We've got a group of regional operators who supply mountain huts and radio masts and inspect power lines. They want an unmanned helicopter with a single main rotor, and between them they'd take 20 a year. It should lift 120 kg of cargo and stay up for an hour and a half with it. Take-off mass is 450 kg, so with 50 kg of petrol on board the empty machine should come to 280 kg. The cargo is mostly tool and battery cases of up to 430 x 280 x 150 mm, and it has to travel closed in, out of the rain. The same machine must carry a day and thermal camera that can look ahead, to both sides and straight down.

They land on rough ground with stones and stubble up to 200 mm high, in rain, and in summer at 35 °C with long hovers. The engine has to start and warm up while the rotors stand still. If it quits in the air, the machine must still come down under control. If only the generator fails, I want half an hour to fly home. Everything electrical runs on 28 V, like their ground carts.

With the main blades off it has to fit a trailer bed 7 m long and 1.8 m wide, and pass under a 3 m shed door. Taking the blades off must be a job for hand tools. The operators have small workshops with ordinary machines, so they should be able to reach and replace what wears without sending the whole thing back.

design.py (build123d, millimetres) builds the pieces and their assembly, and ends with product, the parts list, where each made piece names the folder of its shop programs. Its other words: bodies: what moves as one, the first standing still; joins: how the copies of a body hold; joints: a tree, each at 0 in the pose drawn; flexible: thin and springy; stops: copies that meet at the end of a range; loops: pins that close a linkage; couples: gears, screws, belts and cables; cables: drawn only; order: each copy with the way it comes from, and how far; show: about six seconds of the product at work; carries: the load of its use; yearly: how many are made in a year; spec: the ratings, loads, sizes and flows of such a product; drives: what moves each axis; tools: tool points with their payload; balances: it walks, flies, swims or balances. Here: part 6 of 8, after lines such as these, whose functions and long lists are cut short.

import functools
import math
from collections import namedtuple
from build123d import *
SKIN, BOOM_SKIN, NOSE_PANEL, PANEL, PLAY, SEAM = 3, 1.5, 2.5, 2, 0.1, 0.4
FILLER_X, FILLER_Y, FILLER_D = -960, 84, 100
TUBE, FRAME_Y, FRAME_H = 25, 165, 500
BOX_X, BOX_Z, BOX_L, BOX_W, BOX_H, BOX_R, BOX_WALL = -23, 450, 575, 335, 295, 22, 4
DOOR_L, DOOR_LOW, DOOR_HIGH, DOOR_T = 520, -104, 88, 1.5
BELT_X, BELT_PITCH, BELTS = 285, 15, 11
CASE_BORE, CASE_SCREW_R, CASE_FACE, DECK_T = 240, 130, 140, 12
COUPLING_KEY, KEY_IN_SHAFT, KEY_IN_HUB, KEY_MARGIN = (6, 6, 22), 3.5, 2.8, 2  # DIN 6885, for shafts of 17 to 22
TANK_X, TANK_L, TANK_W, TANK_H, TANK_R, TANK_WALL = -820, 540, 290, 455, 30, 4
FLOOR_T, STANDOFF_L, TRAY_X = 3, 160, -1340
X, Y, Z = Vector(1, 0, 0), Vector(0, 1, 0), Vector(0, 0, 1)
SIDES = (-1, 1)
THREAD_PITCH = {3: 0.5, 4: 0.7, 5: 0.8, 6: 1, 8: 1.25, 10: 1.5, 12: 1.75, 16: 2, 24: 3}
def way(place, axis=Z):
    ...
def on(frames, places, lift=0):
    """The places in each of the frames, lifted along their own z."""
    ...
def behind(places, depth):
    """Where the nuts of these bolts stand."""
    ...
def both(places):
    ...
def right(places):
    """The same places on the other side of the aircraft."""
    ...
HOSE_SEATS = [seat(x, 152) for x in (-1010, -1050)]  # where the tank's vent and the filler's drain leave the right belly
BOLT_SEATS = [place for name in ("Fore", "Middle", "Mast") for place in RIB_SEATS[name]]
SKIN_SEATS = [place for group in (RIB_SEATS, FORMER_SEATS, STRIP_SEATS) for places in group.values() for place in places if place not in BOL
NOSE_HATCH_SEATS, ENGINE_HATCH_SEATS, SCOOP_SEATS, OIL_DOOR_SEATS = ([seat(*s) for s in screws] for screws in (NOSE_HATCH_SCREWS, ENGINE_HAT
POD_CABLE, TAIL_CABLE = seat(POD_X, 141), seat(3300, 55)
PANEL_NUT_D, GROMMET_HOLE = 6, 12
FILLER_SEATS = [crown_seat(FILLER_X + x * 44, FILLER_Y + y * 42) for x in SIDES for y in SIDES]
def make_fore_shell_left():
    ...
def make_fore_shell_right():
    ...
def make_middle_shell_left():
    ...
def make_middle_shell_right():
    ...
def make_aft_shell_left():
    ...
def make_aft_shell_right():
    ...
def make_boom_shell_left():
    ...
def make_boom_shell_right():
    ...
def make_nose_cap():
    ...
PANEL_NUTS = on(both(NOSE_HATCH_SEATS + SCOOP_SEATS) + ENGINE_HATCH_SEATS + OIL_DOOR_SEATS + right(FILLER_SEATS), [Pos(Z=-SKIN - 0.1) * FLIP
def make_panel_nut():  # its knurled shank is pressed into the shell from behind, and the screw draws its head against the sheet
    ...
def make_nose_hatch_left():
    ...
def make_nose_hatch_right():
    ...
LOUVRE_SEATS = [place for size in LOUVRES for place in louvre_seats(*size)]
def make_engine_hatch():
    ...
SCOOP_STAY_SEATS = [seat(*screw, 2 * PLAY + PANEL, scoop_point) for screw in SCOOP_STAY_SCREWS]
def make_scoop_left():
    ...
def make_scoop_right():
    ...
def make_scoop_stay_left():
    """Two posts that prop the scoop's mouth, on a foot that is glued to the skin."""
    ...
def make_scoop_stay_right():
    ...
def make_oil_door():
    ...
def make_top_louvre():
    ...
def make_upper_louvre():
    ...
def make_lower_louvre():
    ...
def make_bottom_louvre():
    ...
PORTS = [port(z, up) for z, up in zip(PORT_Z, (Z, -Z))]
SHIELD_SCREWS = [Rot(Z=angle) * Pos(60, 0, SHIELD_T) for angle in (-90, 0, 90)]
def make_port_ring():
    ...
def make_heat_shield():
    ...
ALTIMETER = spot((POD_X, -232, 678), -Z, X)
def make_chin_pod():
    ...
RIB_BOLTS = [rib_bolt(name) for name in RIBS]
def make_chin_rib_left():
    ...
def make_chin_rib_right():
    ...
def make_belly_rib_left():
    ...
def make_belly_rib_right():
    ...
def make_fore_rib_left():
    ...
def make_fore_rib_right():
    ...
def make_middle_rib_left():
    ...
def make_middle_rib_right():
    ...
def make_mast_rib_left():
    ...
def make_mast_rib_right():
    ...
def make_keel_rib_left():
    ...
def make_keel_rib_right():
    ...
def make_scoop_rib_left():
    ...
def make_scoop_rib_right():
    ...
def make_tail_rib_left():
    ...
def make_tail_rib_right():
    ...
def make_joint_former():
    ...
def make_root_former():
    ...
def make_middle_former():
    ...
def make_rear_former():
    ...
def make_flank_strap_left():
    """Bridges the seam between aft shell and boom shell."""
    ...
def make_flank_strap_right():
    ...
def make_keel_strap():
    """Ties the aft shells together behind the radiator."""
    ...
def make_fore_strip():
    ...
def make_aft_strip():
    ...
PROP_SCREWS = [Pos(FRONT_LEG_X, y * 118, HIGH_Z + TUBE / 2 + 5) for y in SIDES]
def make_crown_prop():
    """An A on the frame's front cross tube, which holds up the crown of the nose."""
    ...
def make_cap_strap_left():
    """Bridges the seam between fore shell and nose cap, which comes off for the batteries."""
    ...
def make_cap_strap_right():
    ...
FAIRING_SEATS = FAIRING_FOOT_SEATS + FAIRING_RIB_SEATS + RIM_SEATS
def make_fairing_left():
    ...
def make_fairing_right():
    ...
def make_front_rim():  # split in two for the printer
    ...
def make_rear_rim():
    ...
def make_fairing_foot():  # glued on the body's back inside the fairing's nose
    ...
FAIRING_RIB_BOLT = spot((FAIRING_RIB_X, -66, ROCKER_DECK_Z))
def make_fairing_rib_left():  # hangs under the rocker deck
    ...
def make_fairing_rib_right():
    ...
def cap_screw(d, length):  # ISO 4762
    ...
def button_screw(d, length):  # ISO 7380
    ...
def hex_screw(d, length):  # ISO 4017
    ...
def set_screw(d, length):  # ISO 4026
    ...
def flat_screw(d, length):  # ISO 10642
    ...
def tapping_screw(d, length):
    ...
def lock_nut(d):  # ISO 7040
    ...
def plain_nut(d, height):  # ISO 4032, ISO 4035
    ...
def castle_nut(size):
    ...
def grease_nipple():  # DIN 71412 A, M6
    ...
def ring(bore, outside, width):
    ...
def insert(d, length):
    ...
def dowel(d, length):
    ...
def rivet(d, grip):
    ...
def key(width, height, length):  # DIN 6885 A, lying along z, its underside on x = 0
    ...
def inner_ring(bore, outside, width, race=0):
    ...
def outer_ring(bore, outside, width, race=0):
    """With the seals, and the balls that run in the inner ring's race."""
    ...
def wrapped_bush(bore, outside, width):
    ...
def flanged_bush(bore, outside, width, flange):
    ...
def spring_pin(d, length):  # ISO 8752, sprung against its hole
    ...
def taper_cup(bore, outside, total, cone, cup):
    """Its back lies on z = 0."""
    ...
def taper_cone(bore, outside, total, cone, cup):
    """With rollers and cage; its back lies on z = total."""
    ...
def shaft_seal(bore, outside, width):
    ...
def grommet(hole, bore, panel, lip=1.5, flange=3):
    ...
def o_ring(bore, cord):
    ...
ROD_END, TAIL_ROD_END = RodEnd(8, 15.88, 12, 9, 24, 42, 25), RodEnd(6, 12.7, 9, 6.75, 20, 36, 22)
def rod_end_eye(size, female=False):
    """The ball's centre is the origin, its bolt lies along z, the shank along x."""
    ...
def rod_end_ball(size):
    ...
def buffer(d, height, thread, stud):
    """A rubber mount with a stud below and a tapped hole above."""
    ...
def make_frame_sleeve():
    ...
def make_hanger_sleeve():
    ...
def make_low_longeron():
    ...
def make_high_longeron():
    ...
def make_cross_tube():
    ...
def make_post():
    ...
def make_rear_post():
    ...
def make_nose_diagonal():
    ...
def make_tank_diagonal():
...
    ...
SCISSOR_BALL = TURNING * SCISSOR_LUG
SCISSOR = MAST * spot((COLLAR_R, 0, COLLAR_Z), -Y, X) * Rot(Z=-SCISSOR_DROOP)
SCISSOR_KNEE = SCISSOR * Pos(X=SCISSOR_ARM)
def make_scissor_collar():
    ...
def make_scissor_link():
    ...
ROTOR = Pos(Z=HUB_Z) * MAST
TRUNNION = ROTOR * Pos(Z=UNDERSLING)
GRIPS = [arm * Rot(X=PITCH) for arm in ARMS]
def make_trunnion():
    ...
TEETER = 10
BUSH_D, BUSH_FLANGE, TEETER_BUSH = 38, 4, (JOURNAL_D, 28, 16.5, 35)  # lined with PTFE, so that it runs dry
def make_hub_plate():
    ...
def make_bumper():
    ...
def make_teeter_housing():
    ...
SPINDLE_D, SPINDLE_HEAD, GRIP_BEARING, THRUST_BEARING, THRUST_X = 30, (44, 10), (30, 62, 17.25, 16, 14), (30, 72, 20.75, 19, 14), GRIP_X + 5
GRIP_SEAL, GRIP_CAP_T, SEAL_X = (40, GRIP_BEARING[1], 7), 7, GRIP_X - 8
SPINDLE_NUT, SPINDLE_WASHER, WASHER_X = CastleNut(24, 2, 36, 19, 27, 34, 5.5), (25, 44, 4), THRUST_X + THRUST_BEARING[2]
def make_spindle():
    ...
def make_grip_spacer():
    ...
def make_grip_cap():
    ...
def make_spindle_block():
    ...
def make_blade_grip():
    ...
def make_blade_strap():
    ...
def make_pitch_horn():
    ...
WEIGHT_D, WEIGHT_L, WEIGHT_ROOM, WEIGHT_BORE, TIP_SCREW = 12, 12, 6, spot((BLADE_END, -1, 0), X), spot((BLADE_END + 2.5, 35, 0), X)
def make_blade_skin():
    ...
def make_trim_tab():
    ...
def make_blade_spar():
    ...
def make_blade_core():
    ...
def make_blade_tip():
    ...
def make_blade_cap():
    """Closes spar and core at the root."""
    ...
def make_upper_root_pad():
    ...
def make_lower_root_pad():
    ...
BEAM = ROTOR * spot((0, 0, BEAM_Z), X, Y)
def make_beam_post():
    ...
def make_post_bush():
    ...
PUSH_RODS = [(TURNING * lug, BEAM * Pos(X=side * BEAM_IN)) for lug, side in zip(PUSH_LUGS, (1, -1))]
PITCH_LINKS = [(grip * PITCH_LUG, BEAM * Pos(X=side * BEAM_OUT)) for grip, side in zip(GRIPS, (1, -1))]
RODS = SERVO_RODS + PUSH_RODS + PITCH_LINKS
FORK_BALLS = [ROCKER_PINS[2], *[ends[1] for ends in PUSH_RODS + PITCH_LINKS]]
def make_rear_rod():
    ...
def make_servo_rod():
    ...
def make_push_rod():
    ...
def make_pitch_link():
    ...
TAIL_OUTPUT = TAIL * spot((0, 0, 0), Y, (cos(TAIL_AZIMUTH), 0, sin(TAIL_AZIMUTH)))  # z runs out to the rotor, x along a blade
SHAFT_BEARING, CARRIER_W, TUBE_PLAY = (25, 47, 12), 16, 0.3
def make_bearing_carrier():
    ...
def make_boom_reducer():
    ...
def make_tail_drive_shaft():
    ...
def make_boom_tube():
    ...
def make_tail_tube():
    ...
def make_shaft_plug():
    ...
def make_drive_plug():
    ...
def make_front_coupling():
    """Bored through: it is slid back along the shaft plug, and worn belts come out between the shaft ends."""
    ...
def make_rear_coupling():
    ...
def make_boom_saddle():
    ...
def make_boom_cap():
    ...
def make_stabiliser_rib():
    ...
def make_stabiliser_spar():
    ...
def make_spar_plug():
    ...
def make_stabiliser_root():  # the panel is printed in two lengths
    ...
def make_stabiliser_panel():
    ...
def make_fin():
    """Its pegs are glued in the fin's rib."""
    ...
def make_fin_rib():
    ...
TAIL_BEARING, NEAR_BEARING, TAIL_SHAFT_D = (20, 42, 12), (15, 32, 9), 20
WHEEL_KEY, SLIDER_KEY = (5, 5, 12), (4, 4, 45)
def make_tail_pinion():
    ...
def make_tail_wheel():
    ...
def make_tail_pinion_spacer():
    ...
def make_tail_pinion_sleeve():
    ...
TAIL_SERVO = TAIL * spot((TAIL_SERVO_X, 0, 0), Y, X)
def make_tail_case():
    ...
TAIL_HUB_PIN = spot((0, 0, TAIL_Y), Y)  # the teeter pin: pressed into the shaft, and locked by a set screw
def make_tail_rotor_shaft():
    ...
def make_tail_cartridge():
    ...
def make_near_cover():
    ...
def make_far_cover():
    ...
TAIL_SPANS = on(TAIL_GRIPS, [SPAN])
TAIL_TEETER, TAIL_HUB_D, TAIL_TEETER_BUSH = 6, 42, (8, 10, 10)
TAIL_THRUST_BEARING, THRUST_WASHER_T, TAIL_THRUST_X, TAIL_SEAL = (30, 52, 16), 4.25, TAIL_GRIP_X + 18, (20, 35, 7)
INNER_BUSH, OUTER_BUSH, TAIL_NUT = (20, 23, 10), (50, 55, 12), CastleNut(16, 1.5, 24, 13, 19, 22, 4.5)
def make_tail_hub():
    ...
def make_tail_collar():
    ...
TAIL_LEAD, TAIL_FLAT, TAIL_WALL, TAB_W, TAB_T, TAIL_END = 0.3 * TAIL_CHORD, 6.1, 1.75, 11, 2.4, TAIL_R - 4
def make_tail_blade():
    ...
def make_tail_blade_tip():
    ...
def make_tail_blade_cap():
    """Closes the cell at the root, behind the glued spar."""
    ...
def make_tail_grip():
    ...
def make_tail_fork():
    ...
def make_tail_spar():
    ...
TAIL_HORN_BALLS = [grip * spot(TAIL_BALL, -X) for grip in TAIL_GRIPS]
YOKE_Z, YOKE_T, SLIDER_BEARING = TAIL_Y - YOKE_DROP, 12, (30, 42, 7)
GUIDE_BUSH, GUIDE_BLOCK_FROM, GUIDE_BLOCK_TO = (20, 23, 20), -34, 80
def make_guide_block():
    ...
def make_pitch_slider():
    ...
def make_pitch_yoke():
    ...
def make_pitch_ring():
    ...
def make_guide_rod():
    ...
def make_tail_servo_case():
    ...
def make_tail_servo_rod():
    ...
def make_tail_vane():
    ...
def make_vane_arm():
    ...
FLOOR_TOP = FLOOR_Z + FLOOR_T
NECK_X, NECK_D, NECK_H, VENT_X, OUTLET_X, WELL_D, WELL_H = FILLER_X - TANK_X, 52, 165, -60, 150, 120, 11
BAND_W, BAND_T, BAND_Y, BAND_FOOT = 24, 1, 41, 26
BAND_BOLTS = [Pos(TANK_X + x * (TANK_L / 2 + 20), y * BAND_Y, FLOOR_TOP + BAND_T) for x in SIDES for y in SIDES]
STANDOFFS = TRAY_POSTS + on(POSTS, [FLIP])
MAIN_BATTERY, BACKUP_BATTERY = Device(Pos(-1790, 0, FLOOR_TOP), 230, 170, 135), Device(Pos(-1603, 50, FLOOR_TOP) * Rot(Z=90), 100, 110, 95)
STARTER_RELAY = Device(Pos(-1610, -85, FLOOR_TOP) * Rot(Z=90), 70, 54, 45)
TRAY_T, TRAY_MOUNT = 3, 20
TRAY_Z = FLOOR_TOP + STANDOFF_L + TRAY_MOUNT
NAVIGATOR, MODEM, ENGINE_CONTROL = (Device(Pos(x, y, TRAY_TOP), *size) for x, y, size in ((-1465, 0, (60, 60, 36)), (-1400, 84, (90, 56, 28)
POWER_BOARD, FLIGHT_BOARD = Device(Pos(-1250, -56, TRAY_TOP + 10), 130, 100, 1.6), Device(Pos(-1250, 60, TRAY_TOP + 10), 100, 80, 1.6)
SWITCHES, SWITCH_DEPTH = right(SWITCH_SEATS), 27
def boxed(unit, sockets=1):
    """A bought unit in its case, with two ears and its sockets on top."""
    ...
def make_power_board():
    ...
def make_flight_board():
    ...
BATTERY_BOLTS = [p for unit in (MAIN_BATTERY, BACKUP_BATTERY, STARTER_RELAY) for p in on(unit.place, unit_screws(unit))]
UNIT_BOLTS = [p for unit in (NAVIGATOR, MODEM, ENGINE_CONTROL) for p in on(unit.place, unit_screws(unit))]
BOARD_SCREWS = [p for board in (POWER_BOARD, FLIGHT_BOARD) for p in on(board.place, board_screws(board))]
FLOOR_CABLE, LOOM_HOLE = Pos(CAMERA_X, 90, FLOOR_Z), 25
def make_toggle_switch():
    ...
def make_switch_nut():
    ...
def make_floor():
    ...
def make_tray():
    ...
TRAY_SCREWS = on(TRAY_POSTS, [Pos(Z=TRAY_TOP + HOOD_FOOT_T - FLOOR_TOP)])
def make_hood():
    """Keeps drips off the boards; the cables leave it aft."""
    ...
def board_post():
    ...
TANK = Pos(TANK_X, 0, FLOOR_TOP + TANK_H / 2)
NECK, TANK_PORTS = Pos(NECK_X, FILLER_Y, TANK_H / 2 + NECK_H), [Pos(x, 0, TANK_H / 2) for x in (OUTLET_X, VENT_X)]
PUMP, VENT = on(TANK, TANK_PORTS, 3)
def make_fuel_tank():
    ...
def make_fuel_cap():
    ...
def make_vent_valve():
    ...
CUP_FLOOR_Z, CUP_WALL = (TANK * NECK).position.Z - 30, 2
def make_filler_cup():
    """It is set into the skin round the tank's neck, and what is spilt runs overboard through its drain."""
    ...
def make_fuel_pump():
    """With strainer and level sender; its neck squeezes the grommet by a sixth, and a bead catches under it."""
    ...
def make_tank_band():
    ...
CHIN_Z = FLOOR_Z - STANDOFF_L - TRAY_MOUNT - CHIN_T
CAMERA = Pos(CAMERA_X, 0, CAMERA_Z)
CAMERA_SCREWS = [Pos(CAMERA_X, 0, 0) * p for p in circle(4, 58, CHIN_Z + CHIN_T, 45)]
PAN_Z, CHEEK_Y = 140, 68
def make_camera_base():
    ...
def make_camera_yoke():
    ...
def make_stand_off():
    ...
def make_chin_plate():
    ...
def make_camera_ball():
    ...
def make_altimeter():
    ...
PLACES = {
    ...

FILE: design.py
    "Fuel tank": [TANK],
    "Fuel cap": [TANK * NECK],
    "Fuel pump": [PUMP],
    "Vent valve": [VENT],
    "Pump grommet": on(TANK, TANK_PORTS, -TANK_WALL),
    "Tank band": [Pos(TANK_X, y * BAND_Y, FLOOR_TOP) for y in SIDES],
    "Band bolt": BAND_BOLTS,
    "Band nut": behind(BAND_BOLTS, BAND_T + FLOOR_T),
    "Main battery": [MAIN_BATTERY.place],
    "Backup battery": [BACKUP_BATTERY.place],
    "Starter relay": [STARTER_RELAY.place],
    "Navigator": [NAVIGATOR.place],
    "Modem": [MODEM.place],
    "Engine control": [ENGINE_CONTROL.place],
    "Device bolt": BATTERY_BOLTS + UNIT_BOLTS,
    "Device nut": behind(BATTERY_BOLTS + UNIT_BOLTS, 3 + FLOOR_T),
    "Stand-off": STANDOFFS,
    "Stand-off screw": behind(STANDOFFS, FLOOR_T),
    "Tray mount": on(STANDOFFS, [Pos(Z=STANDOFF_L)]),
    "Tray screw": on(STANDOFFS[4:], [Pos(Z=STANDOFF_L + TRAY_MOUNT + TRAY_T)]),
    "Hood screw": TRAY_SCREWS,
    "Tray": [Pos(Z=TRAY_Z)],
    "Hood": [Location()],
    "Power board": [POWER_BOARD.place],
    "Flight board": [FLIGHT_BOARD.place],
    "Board post": on(BOARD_SCREWS, [Pos(Z=-11.6)]),
    "Board screw": BOARD_SCREWS + behind(BOARD_SCREWS, 11.6 + TRAY_T),
    "Toggle switch": SWITCHES,
    "Switch nut": SWITCHES,
    "Chin plate": [Pos(Z=CHIN_Z)],
    "Camera base": [CAMERA],
    "Camera yoke": [CAMERA],
    "Camera ball": [CAMERA],
    "Camera screw": CAMERA_SCREWS,
    "Altimeter": [ALTIMETER],
    # Skin
    "Chin rib left": [Location()],
    "Chin rib right": [Location()],
    "Belly rib left": [Location()],
    "Belly rib right": [Location()],
    "Fore rib left": [Location()],
    "Fore rib right": [Location()],
    "Middle rib left": [Location()],
    "Middle rib right": [Location()],
    "Mast rib left": [Location()],
    "Mast rib right": [Location()],
    "Keel rib left": [Location()],
    "Keel rib right": [Location()],
    "Scoop rib left": [Location()],
    "Scoop rib right": [Location()],
    "Tail rib left": [Location()],
    "Tail rib right": [Location()],
    "Rib insert": both(RIB_BOLTS),
    "Rib screw": on(both(RIB_BOLTS), [Pos(Z=TUBE)]),
    "Skin insert": on(both(BOLT_SEATS), [Pos(Z=-SKIN - 0.3)]),
    "Skin bolt": both(BOLT_SEATS),
    "Root former": [Location()],
    "Joint former": [Location()],
    "Middle former": [Location()],
    "Rear former": [Location()],
    "Cap strap left": [Location()],
    "Cap strap right": [Location()],
    "Fore strip": [Location()],
    "Aft strip": [Location()],
    "Crown prop": [Location()],
    "Prop screw": PROP_SCREWS,
    "Keel strap": [Location()],
    "Flank strap right": [Location()],
    "Flank strap left": [Location()],
    "Fore shell left": [Location()],
    "Fore shell right": [Location()],
    "Middle shell left": [Location()],
    "Middle shell right": [Location()],
    "Aft shell left": [Location()],
    "Aft shell right": [Location()],
    "Boom shell left": [Location()],
    "Boom shell right": [Location()],
    "Nose cap": [Location()],
    "Skin screw": both(SKIN_SEATS),
    "Nose hatch left": [Location()],
    "Scoop left": [Location()],
    "Scoop stay left": [Location()],
    "Nose hatch right": [Location()],
    "Scoop right": [Location()],
    "Scoop stay right": [Location()],
    "Engine hatch": [Location()],
    "Oil door": [Location()],
    "Filler cup": [Location()],
    "Neck grommet": [Pos(FILLER_X, FILLER_Y, CUP_FLOOR_Z)],
    "Panel nut": PANEL_NUTS,
    "Skin grommet": on(right(HOSE_SEATS), [Pos(Z=-SKIN)]),
    "Boom grommet": on(right([TAIL_CABLE]), [Pos(Z=-BOOM_SKIN)]),
    "Panel screw": on(both(on(NOSE_HATCH_SEATS, [Pos(Z=NOSE_PANEL - PANEL)]) + on(SCOOP_SEATS, [Pos(Z=PLAY)])) + ENGINE_HATCH_SEATS + OIL_DOOR_SEATS + right(FILLER_SEATS), [Pos(Z=PLAY + PANEL)]),
    "Top louvre": [Location()],
    "Upper louvre": [Location()],
    "Lower louvre": [Location()],
    "Bottom louvre": [Location()],
    "Port ring": [Location()],
    "Heat shield": PORTS,
    "Trim screw": on(PORTS, SHIELD_SCREWS) + both(SCOOP_STAY_SEATS),
    "Louvre screw": LOUVRE_SEATS,
    "Chin pod": [Location()],
    "Fairing left": [Location()],
    "Fairing rib left": [Location()],
    "Fairing right": [Location()],
    "Fairing rib right": [Location()],
    "Fairing foot": [Location()],
    "Front rim": [Location()],
    "Rear rim": [Location()],
    "Fairing screw": both(FAIRING_SEATS),
    "Fairing rib screw": on(both([FAIRING_RIB_BOLT]), [Pos(Z=ROCKER_DECK_T)]),
}
# The two parts of a bought unit share their places
TWINS = {"Hinge box leaf": "Hinge door leaf", "Latch base": "Latch lever", "Axle bearing inner": "Axle bearing outer", "Pulley bearing inner": "Pulley bearing outer",
         "Freewheel inner": "Freewheel outer", "Idler bearing inner": "Idler bearing outer", "Steady bearing inner": "Steady bearing outer", "Mast bearing cup": "Mast bearing cone",
         "Pinion bearing cup": "Pinion bearing cone", "Swash bearing inner": "Swash bearing outer", "Grip bearing cup": "Grip bearing cone", "Thrust bearing cup": "Thrust bearing cone",
         "Shaft bearing inner": "Shaft bearing outer", "Tail pinion bearing inner": "Tail pinion bearing outer", "Near bearing inner": "Near bearing outer", "Far bearing inner": "Far bearing outer",
         "Slider bearing inner": "Slider bearing outer"}
PLACES |= {second: PLACES[first] for first, second in TWINS.items()}


# A standard part that serves in several places is one line of the parts list, and its copies are numbered through
STOCK = {
    "Lock nut M6": ("Skid nut", "Silencer nut", "Spar nut", "Band nut"),
    "Lock nut M8": ("Leg nut", "Strut nut", "Fork nut", "Clutch nut"),
    "Lock nut M10": ("Rack nut", "Strap nut"),
    "Lock nut M12": ("Blade nut", "Pad nut"),
    "Washer M12": ("Idler washer",),
    "Screw M4x16": ("Tail cartridge screw", "Cover screw", "Tip screw"),
    "Screw M5x12": ("Fan screw", "Camera screw"),
    "Screw M5x16": ("Horn screw", "Coupling screw", "Device bolt"),
    "Screw M6x16": ("Servo screw", "Bush screw", "Band bolt", "Stand-off screw"),
    "Screw M6x20": ("Box screw", "Housing screw", "Sump screw", "Tower cap screw", "Pitch ring screw", "Tail ball screw"),
    "Screw M6x25": ("Stand screw", "Root screw"),
    "Screw M6x35": ("Radiator screw", "Rib screw"),
    "Screw M8x25": ("Foot bolt", "Cartridge screw", "Tower screw", "Shelf screw", "Deck strut screw", "Ball screw", "Pulley screw"),
    "Screw M8x30": ("Strut screw", "Axle screw"),
    "Screw M8x40": ("Fork bolt", "Strut bolt"),
    "Screw M10x25": ("Bulkhead screw", "Case screw", "Crown screw", "Guide screw", "Clutch screw"),
    "Button screw M5x10": ("Cowl screw", "Boom screw", "Port screw", "Grip plug", "Vane arm screw"),
    "Tail set screw": ("Tail set screw", "Tail balance screw"),
    "Tail seal": ("Tail seal", "Tail grip seal"),
    "Cowl grommet": ("Cowl grommet", "Boom grommet"),
    "Trim screw": ("Trim screw", "Louvre screw"),
    "Sheet screw": ("Firewall screw", "Floor screw", "Prop screw"),
    "Skin screw": ("Skin screw", "Fairing screw", "Vane screw"),
    "Pulley bearing inner": ("Pulley bearing inner", "Steady bearing inner"),
    "Pulley bearing outer": ("Pulley bearing outer", "Steady bearing outer"),
    "Idler bearing inner": ("Idler bearing inner", "Tail pinion bearing inner", "Far bearing inner"),
    "Idler bearing outer": ("Idler bearing outer", "Tail pinion bearing outer", "Far bearing outer"),
}


def places_of(name):
    return [place for use in STOCK.get(name, [name]) for place in PLACES[use]]


def placed(name, piece):
    return [place * piece for place in places_of(name)]


if __name__ == "__main__":
    assembly = Compound(children=[
        *placed("Low longeron", make_low_longeron()),  # Low longeron
        *placed("High longeron", make_high_longeron()),  # High longeron
        *placed("Cross tube", make_cross_tube()),  # Cross tube
        *placed("Post", make_post()),  # Post
        *placed("Bulkhead post", make_bulkhead_post()),  # Bulkhead post
        *placed("Rear post", make_rear_post()),  # Rear post
        *placed("Nose diagonal", make_nose_diagonal()),  # Nose diagonal
        *placed("Tank diagonal", make_tank_diagonal()),  # Tank diagonal
        *placed("Front diagonal", make_front_diagonal()),  # Front diagonal
        *placed("Rear diagonal", make_rear_diagonal()),  # Rear diagonal
        *placed("Tail diagonal", make_tail_diagonal()),  # Tail diagonal
        *placed("Front leg post", make_front_leg_post()),  # Front leg post
        *placed("Rear leg post", make_rear_leg_post()),  # Rear leg post
        *placed("Rack hanger", make_rack_hanger()),  # Rack hanger
        *placed("Frame sleeve", make_frame_sleeve()),  # Frame sleeve
        *placed("Hanger sleeve", make_hanger_sleeve()),  # Hanger sleeve
        *placed("Frame pad", make_frame_pad()),  # Frame pad
        *placed("Frame lug", make_frame_lug()),  # Frame lug
        *placed("Leg pad", make_leg_pad()),  # Leg pad
        *placed("Engine bearer", make_engine_bearer()),  # Engine bearer
        *placed("Boom brace", make_boom_brace()),  # Boom brace
        *placed("Firewall", make_firewall()),  # Firewall
        *placed("Firewall wing", make_firewall_wing()),  # Firewall wing
        *placed("Grommet", grommet(32, 24, FIREWALL_T)),  # Grommet
        *placed("Sheet screw", tapping_screw(4.8, 13)),  # Sheet screw
        *placed("Front cross tube", make_front_cross_tube()),  # Front cross tube
        *placed("Rear cross tube", make_rear_cross_tube()),  # Rear cross tube
        *placed("Skid left", make_skid_left()),  # Skid left
        *placed("Skid right", make_skid_right()),  # Skid right
        *placed("Runner", make_runner()),  # Runner
        *placed("Skid plug", make_skid_plug()),  # Skid plug
        *placed("Shoe channel", make_shoe_channel()),  # Shoe channel
        *placed("Shoe socket", make_shoe_socket()),  # Shoe socket
        *placed("Shoe gusset", make_shoe_gusset()),  # Shoe gusset
        *placed("Skid bolt", cap_screw(6, 50)),  # Skid bolt
        *placed("Lock nut M6", lock_nut(6)),  # Lock nut M6
        *placed("Leg bolt", cap_screw(8, 55)),  # Leg bolt
        *placed("Lock nut M8", lock_nut(8)),  # Lock nut M8
        *placed("Leg clamp", make_leg_clamp()),  # Leg clamp
        *placed("Leg liner", make_leg_liner()),  # Leg liner
        *placed("Clamp screw", cap_screw(10, 65)),  # Clamp screw

        *placed("Rack frame", make_rack_frame()),  # Rack frame
        *placed("Rack bolt", cap_screw(10, 45)),  # Rack bolt
        *placed("Lock nut M10", lock_nut(10)),  # Lock nut M10
        *placed("Drag strut", make_drag_strut()),  # Drag strut
        *placed("Screw M8x30", cap_screw(8, 30)),  # Screw M8x30
        *placed("Box foot", make_box_foot()),  # Box foot
        *placed("Screw M8x25", cap_screw(8, 25)),  # Screw M8x25
        *placed("Cargo box", make_cargo_box()),  # Cargo box
        *placed("Backing plate", make_backing_plate()),  # Backing plate
        *placed("Screw M6x20", cap_screw(6, 20)),  # Screw M6x20
        *placed("Box door", make_box_door()),  # Box door
        *placed("Hinge box leaf", make_hinge_box_leaf()),  # Hinge box leaf
        *placed("Hinge door leaf", make_hinge_door_leaf()),  # Hinge door leaf
        *placed("Latch base", make_latch_base()),  # Latch base
        *placed("Latch lever", make_latch_lever()),  # Latch lever
        *placed("Box rivet", rivet(3, BOX_WALL + LEAF_T)),  # Box rivet
        *placed("Door rivet", rivet(3, DOOR_T + LEAF_T)),  # Door rivet
        *placed("Engine", make_engine()),  # Engine
        *placed("Crankshaft", make_crankshaft()),  # Crankshaft
        *placed("Engine mount", buffer(50, MOUNT_H, 10, 28)),  # Engine mount
        *placed("Mount screw", cap_screw(10, 16)),  # Mount screw
        *placed("Silencer", make_silencer()),  # Silencer
        *placed("Silencer bolt", cap_screw(6, 40)),  # Silencer bolt
        *placed("Port panel", make_port_panel()),  # Port panel
        *placed("Port sleeve", make_port_sleeve()),  # Port sleeve
        *placed("Turbo blanket", make_turbo_blanket()),  # Turbo blanket
        *placed("Radiator", make_radiator()),  # Radiator
        *placed("Screw M6x35", cap_screw(6, 35)),  # Screw M6x35
        *placed("Fan", make_fan()),  # Fan
        *placed("Screw M5x12", cap_screw(5, 12)),  # Screw M5x12
        *placed("Front cowl", make_front_cowl()),  # Front cowl
        *placed("Rear cowl", make_rear_cowl()),  # Rear cowl
        *placed("Button screw M5x10", button_screw(5, 10)),  # Button screw M5x10
        *placed("Cowl grommet", grommet(GROMMET_HOLE, 8, COWL_WALL, lip=2, flange=2)),  # Cowl grommet
        *placed("Engine pulley", make_engine_pulley()),  # Engine pulley
        *placed("Disc shaft", make_disc_shaft()),  # Disc shaft
        *placed("Crank screw", hex_screw(8, 20)),  # Crank screw
        *placed("Axle bearing inner", inner_ring(*AXLE_BEARING, race=0.4)),  # Axle bearing inner
        *placed("Axle bearing outer", outer_ring(*AXLE_BEARING, race=0.4)),  # Axle bearing outer
        *placed("Pulley axle", make_pulley_axle()),  # Pulley axle
        *placed("Axle spacer", make_axle_spacer()),  # Axle spacer
        *placed("Rotor pulley", make_rotor_pulley()),  # Rotor pulley
        *placed("Pulley hub", make_pulley_hub()),  # Pulley hub
        *placed("Pulley cover", make_pulley_cover()),  # Pulley cover
        *placed("Support washer", ring(*SUPPORT_WASHER)),  # Support washer
        *placed("Pulley bearing inner", inner_ring(*PULLEY_BEARING, race=0.4)),  # Pulley bearing inner
        *placed("Pulley bearing outer", outer_ring(*PULLEY_BEARING, race=0.4)),  # Pulley bearing outer
        *placed("Freewheel inner", make_freewheel_inner()),  # Freewheel inner
        *placed("Freewheel outer", make_freewheel_outer()),  # Freewheel outer
        *placed("Input key", key(*INPUT_KEY)),  # Input key
        *placed("Pulley key", key(*OUTER_KEY)),  # Pulley key
        *placed("Belt", make_belt()),  # Belt
        *placed("Idler", make_idler()),  # Idler
        *placed("Idler bearing inner", inner_ring(*IDLER_BEARING)),  # Idler bearing inner
        *placed("Idler bearing outer", outer_ring(*IDLER_BEARING)),  # Idler bearing outer
        *placed("Idler spacer", make_idler_spacer()),  # Idler spacer
        *placed("Idler axle", make_idler_axle()),  # Idler axle
        *placed("Idler bolt", cap_screw(12, 130)),  # Idler bolt
        *placed("Washer M12", ring(13, 24, 2.5)),  # Washer M12
        *placed("Idler arm", make_idler_arm()),  # Idler arm
        *placed("Arm pin", make_arm_pin()),  # Arm pin
        *placed("Arm washer", ring(*ARM_WASHER)),  # Arm washer
        *placed("Arm screw", cap_screw(12, 80)),  # Arm screw
        *placed("Clutch actuator", make_clutch_case()),  # Clutch actuator
        *placed("Clutch actuator rod", make_clutch_rod()),  # Clutch actuator rod
        *placed("Clutch pin", make_clutch_pin()),  # Clutch pin
        *placed("Stud washer", ring(8.4, 16, 1.6)),  # Stud washer
        *placed("Bulkhead", make_bulkhead()),  # Bulkhead
        *placed("Screw M10x25", cap_screw(10, 25)),  # Screw M10x25
        *placed("Steady housing", make_steady_housing()),  # Steady housing
        *placed("Steady sleeve", make_steady_sleeve()),  # Steady sleeve
        *placed("Shaft nut", make_shaft_nut()),  # Shaft nut
        *placed("Gear case", make_gear_case()),  # Gear case
        *placed("Sump", make_sump()),  # Sump
        *placed("Sump seal", o_ring(CASE_BORE - 3, 1.8)),  # Sump seal
        *placed("Oil plug", screw_plug(12, 7, 7)),  # Oil plug
        *placed("Drain plug", make_drain_plug()),  # Drain plug
        *placed("Filler plug", make_filler_plug()),  # Filler plug
        *placed("Speed pickup", make_speed_pickup()),  # Speed pickup
        *placed("Mast", make_mast()),  # Mast
        *placed("Mast plug", make_mast_plug()),  # Mast plug
        *placed("Mast slinger", make_mast_slinger()),  # Mast slinger
        *placed("Crown wheel", make_crown_wheel()),  # Crown wheel
        *placed("Crown hub", make_crown_hub()),  # Crown hub
        *placed("Crown pin", dowel(12.015, 70)),  # Crown pin
        *placed("Mast spacer", make_mast_spacer()),  # Mast spacer
        *placed("Mast bearing cup", taper_cup(*MAST_BEARING)),  # Mast bearing cup
        *placed("Mast bearing cone", taper_cone(*MAST_BEARING)),  # Mast bearing cone
        *placed("Pinion shaft", make_pinion_shaft()),  # Pinion shaft
        *placed("Pinion bearing cup", taper_cup(*PINION_BEARING)),  # Pinion bearing cup
        *placed("Pinion bearing cone", taper_cone(*PINION_BEARING)),  # Pinion bearing cone
        *placed("Pinion cartridge", make_pinion_cartridge()),  # Pinion cartridge
        *placed("Mesh shim", make_mesh_shim()),  # Mesh shim
        *placed("Seal sleeve", make_seal_sleeve()),  # Seal sleeve
        *placed("Cone spacer", make_cone_spacer()),  # Cone spacer
        *placed("Shaft seal", shaft_seal(50, 72, 8)),  # Shaft seal
        *placed("Deck", make_deck()),  # Deck
        *placed("Deck screw", flat_screw(6, 25)),  # Deck screw
        *placed("Deck dowel", dowel(6, 20)),  # Deck dowel
        *placed("Tower", make_tower()),  # Tower
        *placed("Tower seal", shaft_seal(*TOWER_SEAL)),  # Tower seal
        *placed("Grease nipple", grease_nipple()),  # Grease nipple
        *placed("Tower cap", make_tower_cap()),  # Tower cap
        *placed("Cap shim", make_cap_shim()),  # Cap shim
        *placed("Guide tube", make_guide_tube()),  # Guide tube
        *placed("Servo", make_servo_case()),  # Servo
        *placed("Servo output", make_servo_output()),  # Servo output
        *placed("Screw M6x16", cap_screw(6, 16)),  # Screw M6x16
        *placed("Servo horn", make_servo_horn()),  # Servo horn
        *placed("Screw M5x16", cap_screw(5, 16)),  # Screw M5x16
        *placed("Servo shelf", make_servo_shelf()),  # Servo shelf
        *placed("Deck strut", make_deck_strut()),  # Deck strut
        *placed("Rocker deck", make_rocker_deck()),  # Rocker deck
        *placed("Rocker stand", make_rocker_stand()),  # Rocker stand
        *placed("Screw M6x25", cap_screw(6, 25)),  # Screw M6x25
        *placed("Rocker plate", make_rocker_plate()),  # Rocker plate
        *placed("Scissor plate", make_scissor_plate()),  # Scissor plate
        *placed("Beam plate", make_beam_plate()),  # Beam plate
        *placed("Rear link", make_rear_link()),  # Rear link
        *placed("Scissor link", make_scissor_link()),  # Scissor link
        *placed("Scissor collar", make_scissor_collar()),  # Scissor collar
        *placed("Collar pin", spring_pin(8, 60)),  # Collar pin
        *placed("Fork sleeve", make_fork_sleeve()),  # Fork sleeve
        *placed("Screw M8x40", cap_screw(8, 40)),  # Screw M8x40
        *placed("Swash ball", make_swash_ball()),  # Swash ball
        *placed("Fixed ring", make_fixed_ring()),  # Fixed ring
        *placed("Socket cap", make_socket_cap()),  # Socket cap
        *placed("Socket screw", cap_screw(4, 20)),  # Socket screw
        *placed("Swash bearing inner", inner_ring(*SWASH_BEARING, race=0.4)),  # Swash bearing inner
        *placed("Swash bearing outer", outer_ring(*SWASH_BEARING, race=0.4)),  # Swash bearing outer
        *placed("Turning ring", make_turning_ring()),  # Turning ring
        *placed("Retainer", make_retainer()),  # Retainer
        *placed("Retainer screw", cap_screw(4, 35)),  # Retainer screw
        *placed("Rear rod", make_rear_rod()),  # Rear rod
        *placed("Servo rod", make_servo_rod()),  # Servo rod
        *placed("Push rod", make_push_rod()),  # Push rod
        *placed("Pitch link", make_pitch_link()),  # Pitch link
        *placed("Rod end", rod_end_eye(ROD_END)),  # Rod end
        *placed("Rod end ball", rod_end_ball(ROD_END)),  # Rod end ball
        *placed("Jam nut", plain_nut(8, 4)),  # Jam nut
        *placed("Ball spacer", make_ball_spacer()),  # Ball spacer
        *placed("Trunnion", make_trunnion()),  # Trunnion
        *placed("Trunnion pin", dowel(10.015, 80)),  # Trunnion pin
        *placed("Bumper", make_bumper()),  # Bumper
        *placed("Post bush", make_post_bush()),  # Post bush
        *placed("Beam post", make_beam_post()),  # Beam post
        *placed("Hub plate", make_hub_plate()),  # Hub plate
        *placed("Teeter housing", make_teeter_housing()),  # Teeter housing
        *placed("Teeter bush", flanged_bush(*TEETER_BUSH)),  # Teeter bush
        *placed("Hub bolt", cap_screw(12, 40)),  # Hub bolt
        *placed("Spindle block", make_spindle_block()),  # Spindle block
        *placed("Spindle", make_spindle()),  # Spindle
        *placed("Spindle washer", ring(*SPINDLE_WASHER)),  # Spindle washer
        *placed("Spindle nut", castle_nut(SPINDLE_NUT)),  # Spindle nut
        *placed("Spindle pin", spring_pin(4, 36)),  # Spindle pin
        *placed("Grip spacer", make_grip_spacer()),  # Grip spacer
        *placed("Grip bearing cup", taper_cup(*GRIP_BEARING)),  # Grip bearing cup
        *placed("Grip bearing cone", taper_cone(*GRIP_BEARING)),  # Grip bearing cone
        *placed("Thrust bearing cup", taper_cup(*THRUST_BEARING)),  # Thrust bearing cup
        *placed("Thrust bearing cone", taper_cone(*THRUST_BEARING)),  # Thrust bearing cone
        *placed("Blade grip", make_blade_grip()),  # Blade grip
        *placed("Grip seal", shaft_seal(*GRIP_SEAL)),  # Grip seal
        *placed("Grip cap", make_grip_cap()),  # Grip cap
        *placed("Blade strap", make_blade_strap()),  # Blade strap
        *placed("Strap bolt", cap_screw(10, 130)),  # Strap bolt
        *placed("Pitch horn", make_pitch_horn()),  # Pitch horn
        *placed("Pitch horn screw", cap_screw(8, 25)),  # Pitch horn screw
        *placed("Blade spar", make_blade_spar()),  # Blade spar
        *placed("Blade skin", make_blade_skin()),  # Blade skin
        *placed("Blade core", make_blade_core()),  # Blade core
        *placed("Upper root pad", make_upper_root_pad()),  # Upper root pad
        *placed("Lower root pad", make_lower_root_pad()),  # Lower root pad
        *placed("Blade tip", make_blade_tip()),  # Blade tip
        *placed("Blade cap", make_blade_cap()),  # Blade cap
        *placed("Balance screw", set_screw(WEIGHT_D, WEIGHT_L)),  # Balance screw
        *placed("Trim tab", make_trim_tab()),  # Trim tab
        *placed("Blade bolt", cap_screw(12, 90)),  # Blade bolt
        *placed("Lock nut M12", lock_nut(12)),  # Lock nut M12
        *placed("Pad bolt", cap_screw(12, 65)),  # Pad bolt
        *placed("Boom tube", make_boom_tube()),  # Boom tube
        *placed("Boom reducer", make_boom_reducer()),  # Boom reducer
        *placed("Tail tube", make_tail_tube()),  # Tail tube
        *placed("Boom saddle", make_boom_saddle()),  # Boom saddle
        *placed("Boom cap", make_boom_cap()),  # Boom cap
        *placed("Boom bolt", cap_screw(10, 90)),  # Boom bolt
        *placed("Bearing carrier", make_bearing_carrier()),  # Bearing carrier
        *placed("Shaft bearing inner", inner_ring(*SHAFT_BEARING)),  # Shaft bearing inner
        *placed("Shaft bearing outer", outer_ring(*SHAFT_BEARING)),  # Shaft bearing outer
        *placed("Tail drive shaft", make_tail_drive_shaft()),  # Tail drive shaft
        *placed("Shaft plug", make_shaft_plug()),  # Shaft plug
        *placed("Drive plug", make_drive_plug()),  # Drive plug
        *placed("Drive pin", spring_pin(5, 24)),  # Drive pin
        *placed("Coupling key", key(*COUPLING_KEY)),  # Coupling key
        *placed("Front coupling", make_front_coupling()),  # Front coupling
        *placed("Rear coupling", make_rear_coupling()),  # Rear coupling
        *placed("Stabiliser rib", make_stabiliser_rib()),  # Stabiliser rib
        *placed("Stabiliser spar", make_stabiliser_spar()),  # Stabiliser spar
        *placed("Spar plug", make_spar_plug()),  # Spar plug
        *placed("Stabiliser root", make_stabiliser_root()),  # Stabiliser root
        *placed("Stabiliser panel", make_stabiliser_panel()),  # Stabiliser panel
        *placed("Fin rib", make_fin_rib()),  # Fin rib
        *placed("Fin screw", button_screw(6, 35)),  # Fin screw
        *placed("Fin", make_fin()),  # Fin
        *placed("Tail case", make_tail_case()),  # Tail case
        *placed("Tail cartridge", make_tail_cartridge()),  # Tail cartridge
        *placed("Screw M4x16", cap_screw(4, 16)),  # Screw M4x16
        *placed("Tail pinion", make_tail_pinion()),  # Tail pinion
        *placed("Tail pinion spacer", make_tail_pinion_spacer()),  # Tail pinion spacer
        *placed("Tail pinion sleeve", make_tail_pinion_sleeve()),  # Tail pinion sleeve
        *placed("Tail wheel", make_tail_wheel()),  # Tail wheel
        *placed("Wheel key", key(*WHEEL_KEY)),  # Wheel key
        *placed("Tail rotor shaft", make_tail_rotor_shaft()),  # Tail rotor shaft
        *placed("Near cover", make_near_cover()),  # Near cover
        *placed("Far cover", make_far_cover()),  # Far cover
        *placed("Near bearing inner", inner_ring(*NEAR_BEARING)),  # Near bearing inner
        *placed("Near bearing outer", outer_ring(*NEAR_BEARING)),  # Near bearing outer
        *placed("Tail seal", shaft_seal(20, 35, 7)),  # Tail seal
        *placed("Pitch slider", make_pitch_slider()),  # Pitch slider
        *placed("Slider key", key(*SLIDER_KEY)),  # Slider key
        *placed("Slider bearing inner", inner_ring(*SLIDER_BEARING, race=0.4)),  # Slider bearing inner
        *placed("Slider bearing outer", outer_ring(*SLIDER_BEARING, race=0.4)),  # Slider bearing outer
        *placed("Pitch ring", make_pitch_ring()),  # Pitch ring
        *placed("Pitch yoke", make_pitch_yoke()),  # Pitch yoke
        *placed("Tail servo", make_tail_servo_case()),  # Tail servo
        *placed("Tail servo rod", make_tail_servo_rod()),  # Tail servo rod
        *placed("Tail servo screw", cap_screw(5, 45)),  # Tail servo screw
        *placed("Guide block", make_guide_block()),  # Guide block
        *placed("Guide bush", wrapped_bush(*GUIDE_BUSH)),  # Guide bush
        *placed("Guide rod", make_guide_rod()),  # Guide rod
        *placed("Tail hub", make_tail_hub()),  # Tail hub
        *placed("Tail hub pin", dowel(8.015, 40)),  # Tail hub pin
        *placed("Tail set screw", set_screw(5, 20)),  # Tail set screw
        *placed("Tail teeter bush", wrapped_bush(TAIL_TEETER_BUSH[0] + 0.04, *TAIL_TEETER_BUSH[1:])),  # Tail teeter bush
        *placed("Tail grip", make_tail_grip()),  # Tail grip
        *placed("Tail grip bush", wrapped_bush(*INNER_BUSH)),  # Tail grip bush
        *placed("Collar bush", wrapped_bush(*OUTER_BUSH)),  # Collar bush
        *placed("Tail thrust washer", ring(TAIL_THRUST_BEARING[0] + 2, TAIL_THRUST_BEARING[1], THRUST_WASHER_T)),  # Tail thrust washer
        *placed("Tail thrust cage", ring(*TAIL_THRUST_BEARING[:2], TAIL_THRUST_BEARING[2] - THRUST_WASHER_T)),  # Tail thrust cage
        *placed("Tail collar", make_tail_collar()),  # Tail collar
        *placed("Tail spindle nut", castle_nut(TAIL_NUT)),  # Tail spindle nut
        *placed("Tail spindle pin", spring_pin(4, 24)),  # Tail spindle pin
        *placed("Tail fork", make_tail_fork()),  # Tail fork
        *placed("Tail spar", make_tail_spar()),  # Tail spar
        *placed("Tail blade", make_tail_blade()),  # Tail blade
        *placed("Tail blade tip", make_tail_blade_tip()),  # Tail blade tip
        *placed("Tail blade cap", make_tail_blade_cap()),  # Tail blade cap
        *placed("Spar bolt", cap_screw(6, 35)),  # Spar bolt
        *placed("Spar rivet", rivet(4, 12.2)),  # Spar rivet
        *placed("Edge rivet", rivet(3, TAB_T)),  # Edge rivet
        *placed("Horn eye", rod_end_eye(TAIL_ROD_END)),  # Horn eye
        *placed("Horn ball", rod_end_ball(TAIL_ROD_END)),  # Horn ball
        *placed("Yoke eye", rod_end_eye(TAIL_ROD_END, True)),  # Yoke eye
        *placed("Yoke ball", rod_end_ball(TAIL_ROD_END)),  # Yoke ball
        *placed("Tail jam nut", plain_nut(6, 3)),  # Tail jam nut
        *placed("Tail ball spacer", make_tail_ball_spacer()),  # Tail ball spacer
        *placed("Vane arm", make_vane_arm()),  # Vane arm
        *placed("Tail vane", make_tail_vane()),  # Tail vane
        *placed("Floor", make_floor()),  # Floor
        *placed("Loom grommet", grommet(LOOM_HOLE, 19, FLOOR_T)),  # Loom grommet
        *placed("Fuel tank", make_fuel_tank()),  # Fuel tank
        *placed("Fuel cap", make_fuel_cap()),  # Fuel cap
        *placed("Fuel pump", make_fuel_pump()),  # Fuel pump
        *placed("Vent valve", make_vent_valve()),  # Vent valve
        *placed("Pump grommet", grommet(30, 24, TANK_WALL)),  # Pump grommet
        *placed("Tank band", make_tank_band()),  # Tank band
        *placed("Main battery", boxed(MAIN_BATTERY, 2)),  # Main battery
        *placed("Backup battery", boxed(BACKUP_BATTERY)),  # Backup battery
        *placed("Starter relay", boxed(STARTER_RELAY, 2)),  # Starter relay
        *placed("Navigator", boxed(NAVIGATOR)),  # Navigator
        *placed("Modem", boxed(MODEM)),  # Modem
        *placed("Engine control", boxed(ENGINE_CONTROL, 2)),  # Engine control
        *placed("Device nut", lock_nut(5)),  # Device nut
        *placed("Stand-off", make_stand_off()),  # Stand-off
        *placed("Tray mount", buffer(20, TRAY_MOUNT, 6, 18)),  # Tray mount
        *placed("Tray screw", cap_screw(6, 8)),  # Tray screw
        *placed("Hood screw", cap_screw(6, 10)),  # Hood screw
        *placed("Tray", make_tray()),  # Tray
        *placed("Hood", make_hood()),  # Hood
        *placed("Power board", make_power_board()),  # Power board
        *placed("Flight board", make_flight_board()),  # Flight board
        *placed("Board post", board_post()),  # Board post
        *placed("Board screw", cap_screw(3, 6)),  # Board screw
        *placed("Toggle switch", make_toggle_switch()),  # Toggle switch
        *placed("Switch nut", make_switch_nut()),  # Switch nut
        *placed("Chin plate", make_chin_plate()),  # Chin plate
        *placed("Camera base", make_camera_base()),  # Camera base
        *placed("Camera yoke", make_camera_yoke()),  # Camera yoke
        *placed("Camera ball", make_camera_ball()),  # Camera ball
        *placed("Altimeter", make_altimeter()),  # Altimeter
        *placed("Chin rib left", make_chin_rib_left()),  # Chin rib left
        *placed("Chin rib right", make_chin_rib_right()),  # Chin rib right
        *placed("Belly rib left", make_belly_rib_left()),  # Belly rib left
        *placed("Belly rib right", make_belly_rib_right()),  # Belly rib right
        *placed("Fore rib left", make_fore_rib_left()),  # Fore rib left
        *placed("Fore rib right", make_fore_rib_right()),  # Fore rib right
        *placed("Middle rib left", make_middle_rib_left()),  # Middle rib left
        *placed("Middle rib right", make_middle_rib_right()),  # Middle rib right
        *placed("Mast rib left", make_mast_rib_left()),  # Mast rib left
        *placed("Mast rib right", make_mast_rib_right()),  # Mast rib right
        *placed("Keel rib left", make_keel_rib_left()),  # Keel rib left
        *placed("Keel rib right", make_keel_rib_right()),  # Keel rib right
        *placed("Scoop rib left", make_scoop_rib_left()),  # Scoop rib left
        *placed("Scoop rib right", make_scoop_rib_right()),  # Scoop rib right
        *placed("Tail rib left", make_tail_rib_left()),  # Tail rib left
        *placed("Tail rib right", make_tail_rib_right()),  # Tail rib right
        *placed("Rib insert", insert(6, 12)),  # Rib insert
        *placed("Skin insert", insert(8, 13)),  # Skin insert
        *placed("Skin bolt", button_screw(8, 16)),  # Skin bolt
        *placed("Root former", make_root_former()),  # Root former
        *placed("Joint former", make_joint_former()),  # Joint former
        *placed("Middle former", make_middle_former()),  # Middle former
        *placed("Rear former", make_rear_former()),  # Rear former
        *placed("Cap strap left", make_cap_strap_left()),  # Cap strap left
        *placed("Cap strap right", make_cap_strap_right()),  # Cap strap right
        *placed("Fore strip", make_fore_strip()),  # Fore strip
        *placed("Aft strip", make_aft_strip()),  # Aft strip
        *placed("Crown prop", make_crown_prop()),  # Crown prop
        *placed("Keel strap", make_keel_strap()),  # Keel strap
        *placed("Flank strap right", make_flank_strap_right()),  # Flank strap right
        *placed("Flank strap left", make_flank_strap_left()),  # Flank strap left
        *placed("Fore shell left", make_fore_shell_left()),  # Fore shell left
        *placed("Fore shell right", make_fore_shell_right()),  # Fore shell right
        *placed("Middle shell left", make_middle_shell_left()),  # Middle shell left
        *placed("Middle shell right", make_middle_shell_right()),  # Middle shell right
        *placed("Aft shell left", make_aft_shell_left()),  # Aft shell left
        *placed("Aft shell right", make_aft_shell_right()),  # Aft shell right
        *placed("Boom shell left", make_boom_shell_left()),  # Boom shell left
        *placed("Boom shell right", make_boom_shell_right()),  # Boom shell right
        *placed("Nose cap", make_nose_cap()),  # Nose cap
        *placed("Skin screw", tapping_screw(4.8, 16)),  # Skin screw
        *placed("Nose hatch left", make_nose_hatch_left()),  # Nose hatch left
        *placed("Scoop left", make_scoop_left()),  # Scoop left
        *placed("Scoop stay left", make_scoop_stay_left()),  # Scoop stay left
        *placed("Nose hatch right", make_nose_hatch_right()),  # Nose hatch right
        *placed("Scoop right", make_scoop_right()),  # Scoop right
        *placed("Scoop stay right", make_scoop_stay_right()),  # Scoop stay right
        *placed("Engine hatch", make_engine_hatch()),  # Engine hatch
        *placed("Oil door", make_oil_door()),  # Oil door
        *placed("Filler cup", make_filler_cup()),  # Filler cup
        *placed("Neck grommet", grommet(NECK_D + 8, NECK_D, CUP_WALL)),  # Neck grommet
        *placed("Panel nut", make_panel_nut()),  # Panel nut
        *placed("Skin grommet", grommet(GROMMET_HOLE, 8, SKIN, lip=2, flange=2)),  # Skin grommet
        *placed("Panel screw", button_screw(4, 8)),  # Panel screw
        *placed("Top louvre", make_top_louvre()),  # Top louvre
        *placed("Upper louvre", make_upper_louvre()),  # Upper louvre

        *placed("Lower louvre", make_lower_louvre()),  # Lower louvre
        *placed("Bottom louvre", make_bottom_louvre()),  # Bottom louvre
        *placed("Port ring", make_port_ring()),  # Port ring
        *placed("Heat shield", make_heat_shield()),  # Heat shield
        *placed("Trim screw", tapping_screw(3.5, 9.5)),  # Trim screw
        *placed("Chin pod", make_chin_pod()),  # Chin pod
        *placed("Fairing left", make_fairing_left()),  # Fairing left
        *placed("Fairing rib left", make_fairing_rib_left()),  # Fairing rib left
        *placed("Fairing right", make_fairing_right()),  # Fairing right
        *placed("Fairing rib right", make_fairing_rib_right()),  # Fairing rib right
        *placed("Fairing foot", make_fairing_foot()),  # Fairing foot
        *placed("Front rim", make_front_rim()),  # Front rim
        *placed("Rear rim", make_rear_rim()),  # Rear rim
        *placed("Fairing rib screw", tapping_screw(4.8, 25)),  # Fairing rib screw
    ])


# ======== Product

def copies(use, *numbers):
    name, uses = next((entry for entry in STOCK.items() if use in entry[1]), (use, [use]))
    before = sum(len(PLACES[other]) for other in uses[:uses.index(use)])
    return [f"{name}-{before + k}" for k in numbers or range(1, len(PLACES[use]) + 1)]


def every(*names):
    return [copy for name in names for copy in copies(name)]


def share(k, count, *names):
    """Of each piece, the copies that belong to the k-th of count like limbs."""
    return [copy for name in names for n, copy in enumerate(copies(name)) if n * count // len(PLACES[name]) == k]


def place_of(copy):
    name, number = copy.rsplit("-", 1)
    return places_of(name)[int(number) - 1]


def near(name, place, reach=30):
    """The copies of a piece that lie at a place."""
    return [copy for copy in copies(name) if (place_of(copy).position - place.position).length < reach]


def triple(vector):
    return [round(v, 5) + 0.0 for v in vector]


def thread(male, d, pitch, start, end):
    return {"male": male, "d": d, "pitch": pitch, "from": [0, 0, start], "to": [0, 0, end]}


def tapped(d, places, depth, start=0):
    return [{"male": False, "d": d, "pitch": THREAD_PITCH[d], "from": triple((p * Pos(Z=-start)).position), "to": triple((p * Pos(Z=-start - depth)).position)} for p in places]


def screw_threads(d, length, shank):
    return [thread(True, d, THREAD_PITCH[d], -shank, -length)]


def castle_threads(size):
    return [thread(False, size.d, size.pitch, 0, size.body)]


def buffer_threads(height, d, stud):
    return [thread(True, d, THREAD_PITCH[d], 0, -stud), thread(False, d, THREAD_PITCH[d], height, height - d)]


def shank(size, male):
    start, end = (size.reach, size.reach - size.thread) if male else (size.reach - 6, size.reach - 20)
    return {"male": male, "d": size.d, "pitch": THREAD_PITCH[size.d], "from": [start, 0, 0], "to": [end, 0, 0]}


# ---- Bodies
def lug_ball(ball):
    return near("Rod end ball", ball, 1) + near("Ball spacer", ball, 10) + near("Ball screw", ball, 7)


def fork_joint(place):
    return [copy for name in ("Rod end ball", "Fork sleeve", "Ball spacer", "Fork bolt", "Fork nut") for copy in near(name, place, 15)]


def rod_set(k):
    """The two rod ends of the k-th rod with their jam nuts."""
    return copies("Rod end", 2 * k + 1, 2 * k + 2) + copies("Jam nut", 2 * k + 1, 2 * k + 2)


ROD_COPIES = every("Rear rod", "Servo rod", "Push rod", "Pitch link", "Drag strut")
ROD_NAMES = ("rear rod", "right rod", "left rod", "push rod 1", "push rod 2", "pitch link 1", "pitch link 2")
SERVO_NAMES = ("rear", "right", "left")
LINK_END = 2 * len(ROD_COPIES) + 1
BODIES = {
    "frame": [],
    "crank": every("Crankshaft", "Disc shaft", "Engine pulley", "Crank screw", "Axle bearing outer"),
    "input": every("Pinion shaft", "Pinion bearing cone", "Cone spacer", "Seal sleeve", "Rotor pulley", "Pulley hub", "Pulley cover", "Pulley screw", "Support washer", "Pulley bearing inner", "Pulley bearing outer", "Freewheel inner", "Freewheel outer", "Input key", "Pulley key", "Steady sleeve",
                   "Steady bearing inner", "Front coupling", "Tail drive shaft", "Shaft plug", "Drive plug", "Drive pin", "Coupling key", "Shaft bearing inner", "Rear coupling", "Coupling screw",
                   "Tail pinion", "Tail pinion spacer", "Tail pinion sleeve", "Tail pinion bearing inner") + ["Shaft nut-1"],
    "idler arm": every("Idler arm", "Idler bolt", "Idler washer", "Idler axle", "Idler spacer", "Idler bearing inner") + share(0, 2, "Clutch pin", "Clutch screw", "Stud washer", "Clutch nut"),
    "idler": every("Idler", "Idler bearing outer"),
    "clutch case": ["Clutch actuator-1"],
    "clutch rod": ["Clutch actuator rod-1"],
    "mast": every("Mast", "Mast plug", "Mast slinger", "Crown wheel", "Crown hub", "Crown screw", "Crown pin", "Mast spacer", "Mast bearing cone", "Scissor collar", "Collar pin", "Trunnion", "Trunnion pin", "Bumper", "Post bush"),
    "hub": every("Hub plate", "Teeter housing", "Teeter bush", "Bush screw", "Hub bolt", "Spindle block", "Spindle", "Grip spacer", "Spindle washer", "Spindle nut", "Spindle pin", "Grip bearing cone", "Thrust bearing cone"),
    **{f"blade {k + 1}": share(k, 2, "Blade grip", "Grip bearing cup", "Thrust bearing cup", "Blade strap", "Strap bolt", "Strap nut", "Pitch horn", "Pitch horn screw", "Blade spar", "Blade skin", "Blade core", "Upper root pad", "Lower root pad",
                               "Blade tip", "Tip screw", "Balance screw", "Trim tab", "Blade cap", "Blade bolt", "Blade nut", "Pad bolt", "Pad nut", "Grip seal", "Grip cap") + [f"Grease nipple-{k + 2}"] + lug_ball(PITCH_LINKS[k][0]) for k in range(2)},
    "post": ["Beam post-1"],
    "beam": every("Beam plate") + [copy for place in (BEAM, *FORK_BALLS[1:]) for copy in fork_joint(place)],
    "swash ball": ["Swash ball-1"],
    "fixed ring": every("Fixed ring", "Socket cap", "Socket screw", "Swash bearing inner") + [copy for ball in SWASH_BALLS for copy in lug_ball(ball)],
    "turning ring": every("Turning ring", "Retainer", "Retainer screw", "Swash bearing outer") + [copy for ball in (PUSH_RODS[0][0], PUSH_RODS[1][0], SCISSOR_BALL) for copy in lug_ball(ball)],
    "scissor arm": every("Scissor plate") + fork_joint(SCISSOR) + fork_joint(SCISSOR_KNEE),
    "scissor link": ["Scissor link-1", f"Rod end-{LINK_END + 1}", f"Jam nut-{LINK_END + 1}"],
    "rocker": every("Rocker plate") + [copy for place in ROCKER_PINS for copy in fork_joint(place)],
    "rear link": ["Rear link-1", f"Rod end-{LINK_END}", f"Jam nut-{LINK_END}"],
    **{f"{name} horn": share(k, 3, "Servo output", "Servo horn", "Horn screw") + lug_ball(HORN_BALLS[k]) for k, name in enumerate(SERVO_NAMES)},
    **{name: [ROD_COPIES[k], *rod_set(k)] for k, name in enumerate(ROD_NAMES)},
    "tail shaft": every("Tail rotor shaft", "Tail wheel", "Wheel key", "Slider key", "Near bearing inner", "Far bearing inner", "Tail hub pin", "Tail set screw"),
    "tail hub": every("Tail hub", "Tail teeter bush", "Tail thrust cage", "Tail collar", "Tail spindle nut", "Tail spindle pin"),
    **{f"tail blade {k + 1}": share(k, 2, "Tail grip", "Tail grip bush", "Collar bush", "Tail thrust washer", "Tail fork", "Root screw", "Tail spar", "Tail blade", "Tail blade tip", "Spar bolt", "Spar nut", "Spar rivet",
                                    "Tail blade cap", "Tail balance screw", "Tail grip seal", "Grip plug", "Edge rivet", "Horn ball") + share(k, 4, "Tail ball spacer", "Tail ball screw") + [f"Grease nipple-{k + 4}"] for k in range(2)},
    "slider": every("Pitch slider", "Pitch yoke", "Slider bearing inner", "Yoke ball") + share(1, 2, "Tail ball spacer", "Tail ball screw"),
    "pitch ring": every("Pitch ring", "Slider bearing outer", "Tail servo rod", "Pitch ring screw", "Guide rod", "Guide screw"),
    **{f"tail link {k + 1}": share(k, 2, "Horn eye", "Yoke eye", "Tail jam nut") for k in range(2)},
    "camera yoke": ["Camera yoke-1"],
    "camera ball": ["Camera ball-1"],
    "door": every("Box door", "Hinge door leaf", "Door rivet"),
    **{f"latch {k + 1}": share(k, 2, "Latch lever") for k in range(2)},
}


# ---- Joints
def joint(name, kind, base, moves, place, axis=Z, **more):
    return {"name": name, "type": kind, "on": base, "moves": moves, "at": triple(place.position), "axis": triple(way(place, axis)), **more}


def pin_loop(first, second, place):
    return {"between": [first, second], "at": triple(place.position), "axis": triple(way(place))}


def ball_loop(first, second, place):
    return {**pin_loop(first, second, place), "type": "ball"}


ROD_BASES = (*[f"{name} horn" for name in SERVO_NAMES], "turning ring", "turning ring", "blade 1", "blade 2")
ROD_TIPS = ("rocker", "fixed ring", "fixed ring", "beam", "beam", "beam", "beam")
# Collective of 0 to 14 degrees with 10 of cyclic, to which the controller holds the mix of the three servos; tail pitch of -10 to 20 degrees
SERVO_RANGES, TAIL_STROKE = ([-38, 28], [-38, 28], [-28, 38]), [-16.5, 16]
JOINTS = [
    joint("main rotor", "hinge", "frame", "mast", CASE),
    joint("input shaft", "hinge", "frame", "input", INPUT * Pos(Z=BELT_X)),
    joint("crankshaft", "hinge", "frame", "crank", CRANK * Pos(Z=BELT_X)),
    joint("tail rotor", "hinge", "frame", "tail shaft", TAIL_OUTPUT),
    joint("idler arm", "hinge", "frame", "idler arm", IDLER_PIVOT * Pos(Z=ARM_X)),
    joint("idler", "hinge", "idler arm", "idler", IDLER * Pos(Z=BELT_X)),
    joint("clutch case", "hinge", "frame", "clutch case", CLUTCH_FOOT),
    joint("clutch", "slide", "clutch case", "clutch rod", CLUTCH_TIP, X, range=[-11, 11]),
    *[joint(f"{name} servo", "hinge", "frame", f"{name} horn", place * Pos(Z=SERVO_FACE), range=swing) for name, place, swing in zip(SERVO_NAMES, HORNS, SERVO_RANGES)],
    joint("rocker", "hinge", "frame", "rocker", ROCKER),
    joint("rear link", "hinge", "rocker", "rear link", ROCKER_PINS[0]),
    joint("collective", "slide", "frame", "swash ball", SWASH),
    joint("cyclic", "ball", "swash ball", "fixed ring", SWASH),
    joint("turning ring", "hinge", "fixed ring", "turning ring", SWASH),
    joint("scissor arm", "hinge", "mast", "scissor arm", SCISSOR),
    joint("scissor link", "hinge", "scissor arm", "scissor link", SCISSOR_KNEE),
    joint("teeter", "hinge", "mast", "hub", TRUNNION, Y, range=[-TEETER, TEETER], holds_by="load"),
    *[joint(f"pitch {k + 1}", "hinge", "hub", f"blade {k + 1}", GRIPS[k] * Pos(X=THRUST_X), X) for k in range(2)],
    joint("post", "slide", "mast", "post", ROTOR),
    joint("beam", "hinge", "post", "beam", BEAM),
    *[joint(name, "ball", base, name, ends[0]) for name, base, ends in zip(ROD_NAMES, ROD_BASES, RODS)],
    joint("tail servo", "slide", "frame", "pitch ring", TAIL_SERVO, range=TAIL_STROKE),
    joint("slider", "slide", "tail shaft", "slider", TAIL_OUTPUT * Pos(Z=YOKE_Z)),
    joint("tail teeter", "hinge", "tail shaft", "tail hub", TAIL_OUTPUT * TAIL_HUB_PIN, range=[-TAIL_TEETER, TAIL_TEETER], holds_by="load"),
    *[joint(f"tail pitch {k + 1}", "hinge", "tail hub", f"tail blade {k + 1}", TAIL_SPANS[k] * Pos(Z=TAIL_THRUST_X)) for k in range(2)],
    *[joint(f"tail link {k + 1}", "ball", f"tail blade {k + 1}", f"tail link {k + 1}", TAIL_HORN_BALLS[k]) for k in range(2)],
    joint("camera pan", "hinge", "frame", "camera yoke", CAMERA * Pos(Z=PAN_Z)),
    joint("camera tilt", "hinge", "camera yoke", "camera ball", CAMERA, Y, range=[-110, 20]),
    *[joint(f"latch {k + 1}", "hinge", "frame", f"latch {k + 1}", DOOR_FACE * LATCHES[k], holds_by=share(k, 2, "Latch base", "Latch lever")) for k in range(2)],
    joint("door", "hinge", "frame", "door", DOOR_FACE * HINGES[1], X, range=[0, 170], after={"latch 1": 90, "latch 2": -90}, holds_by="hand"),
]
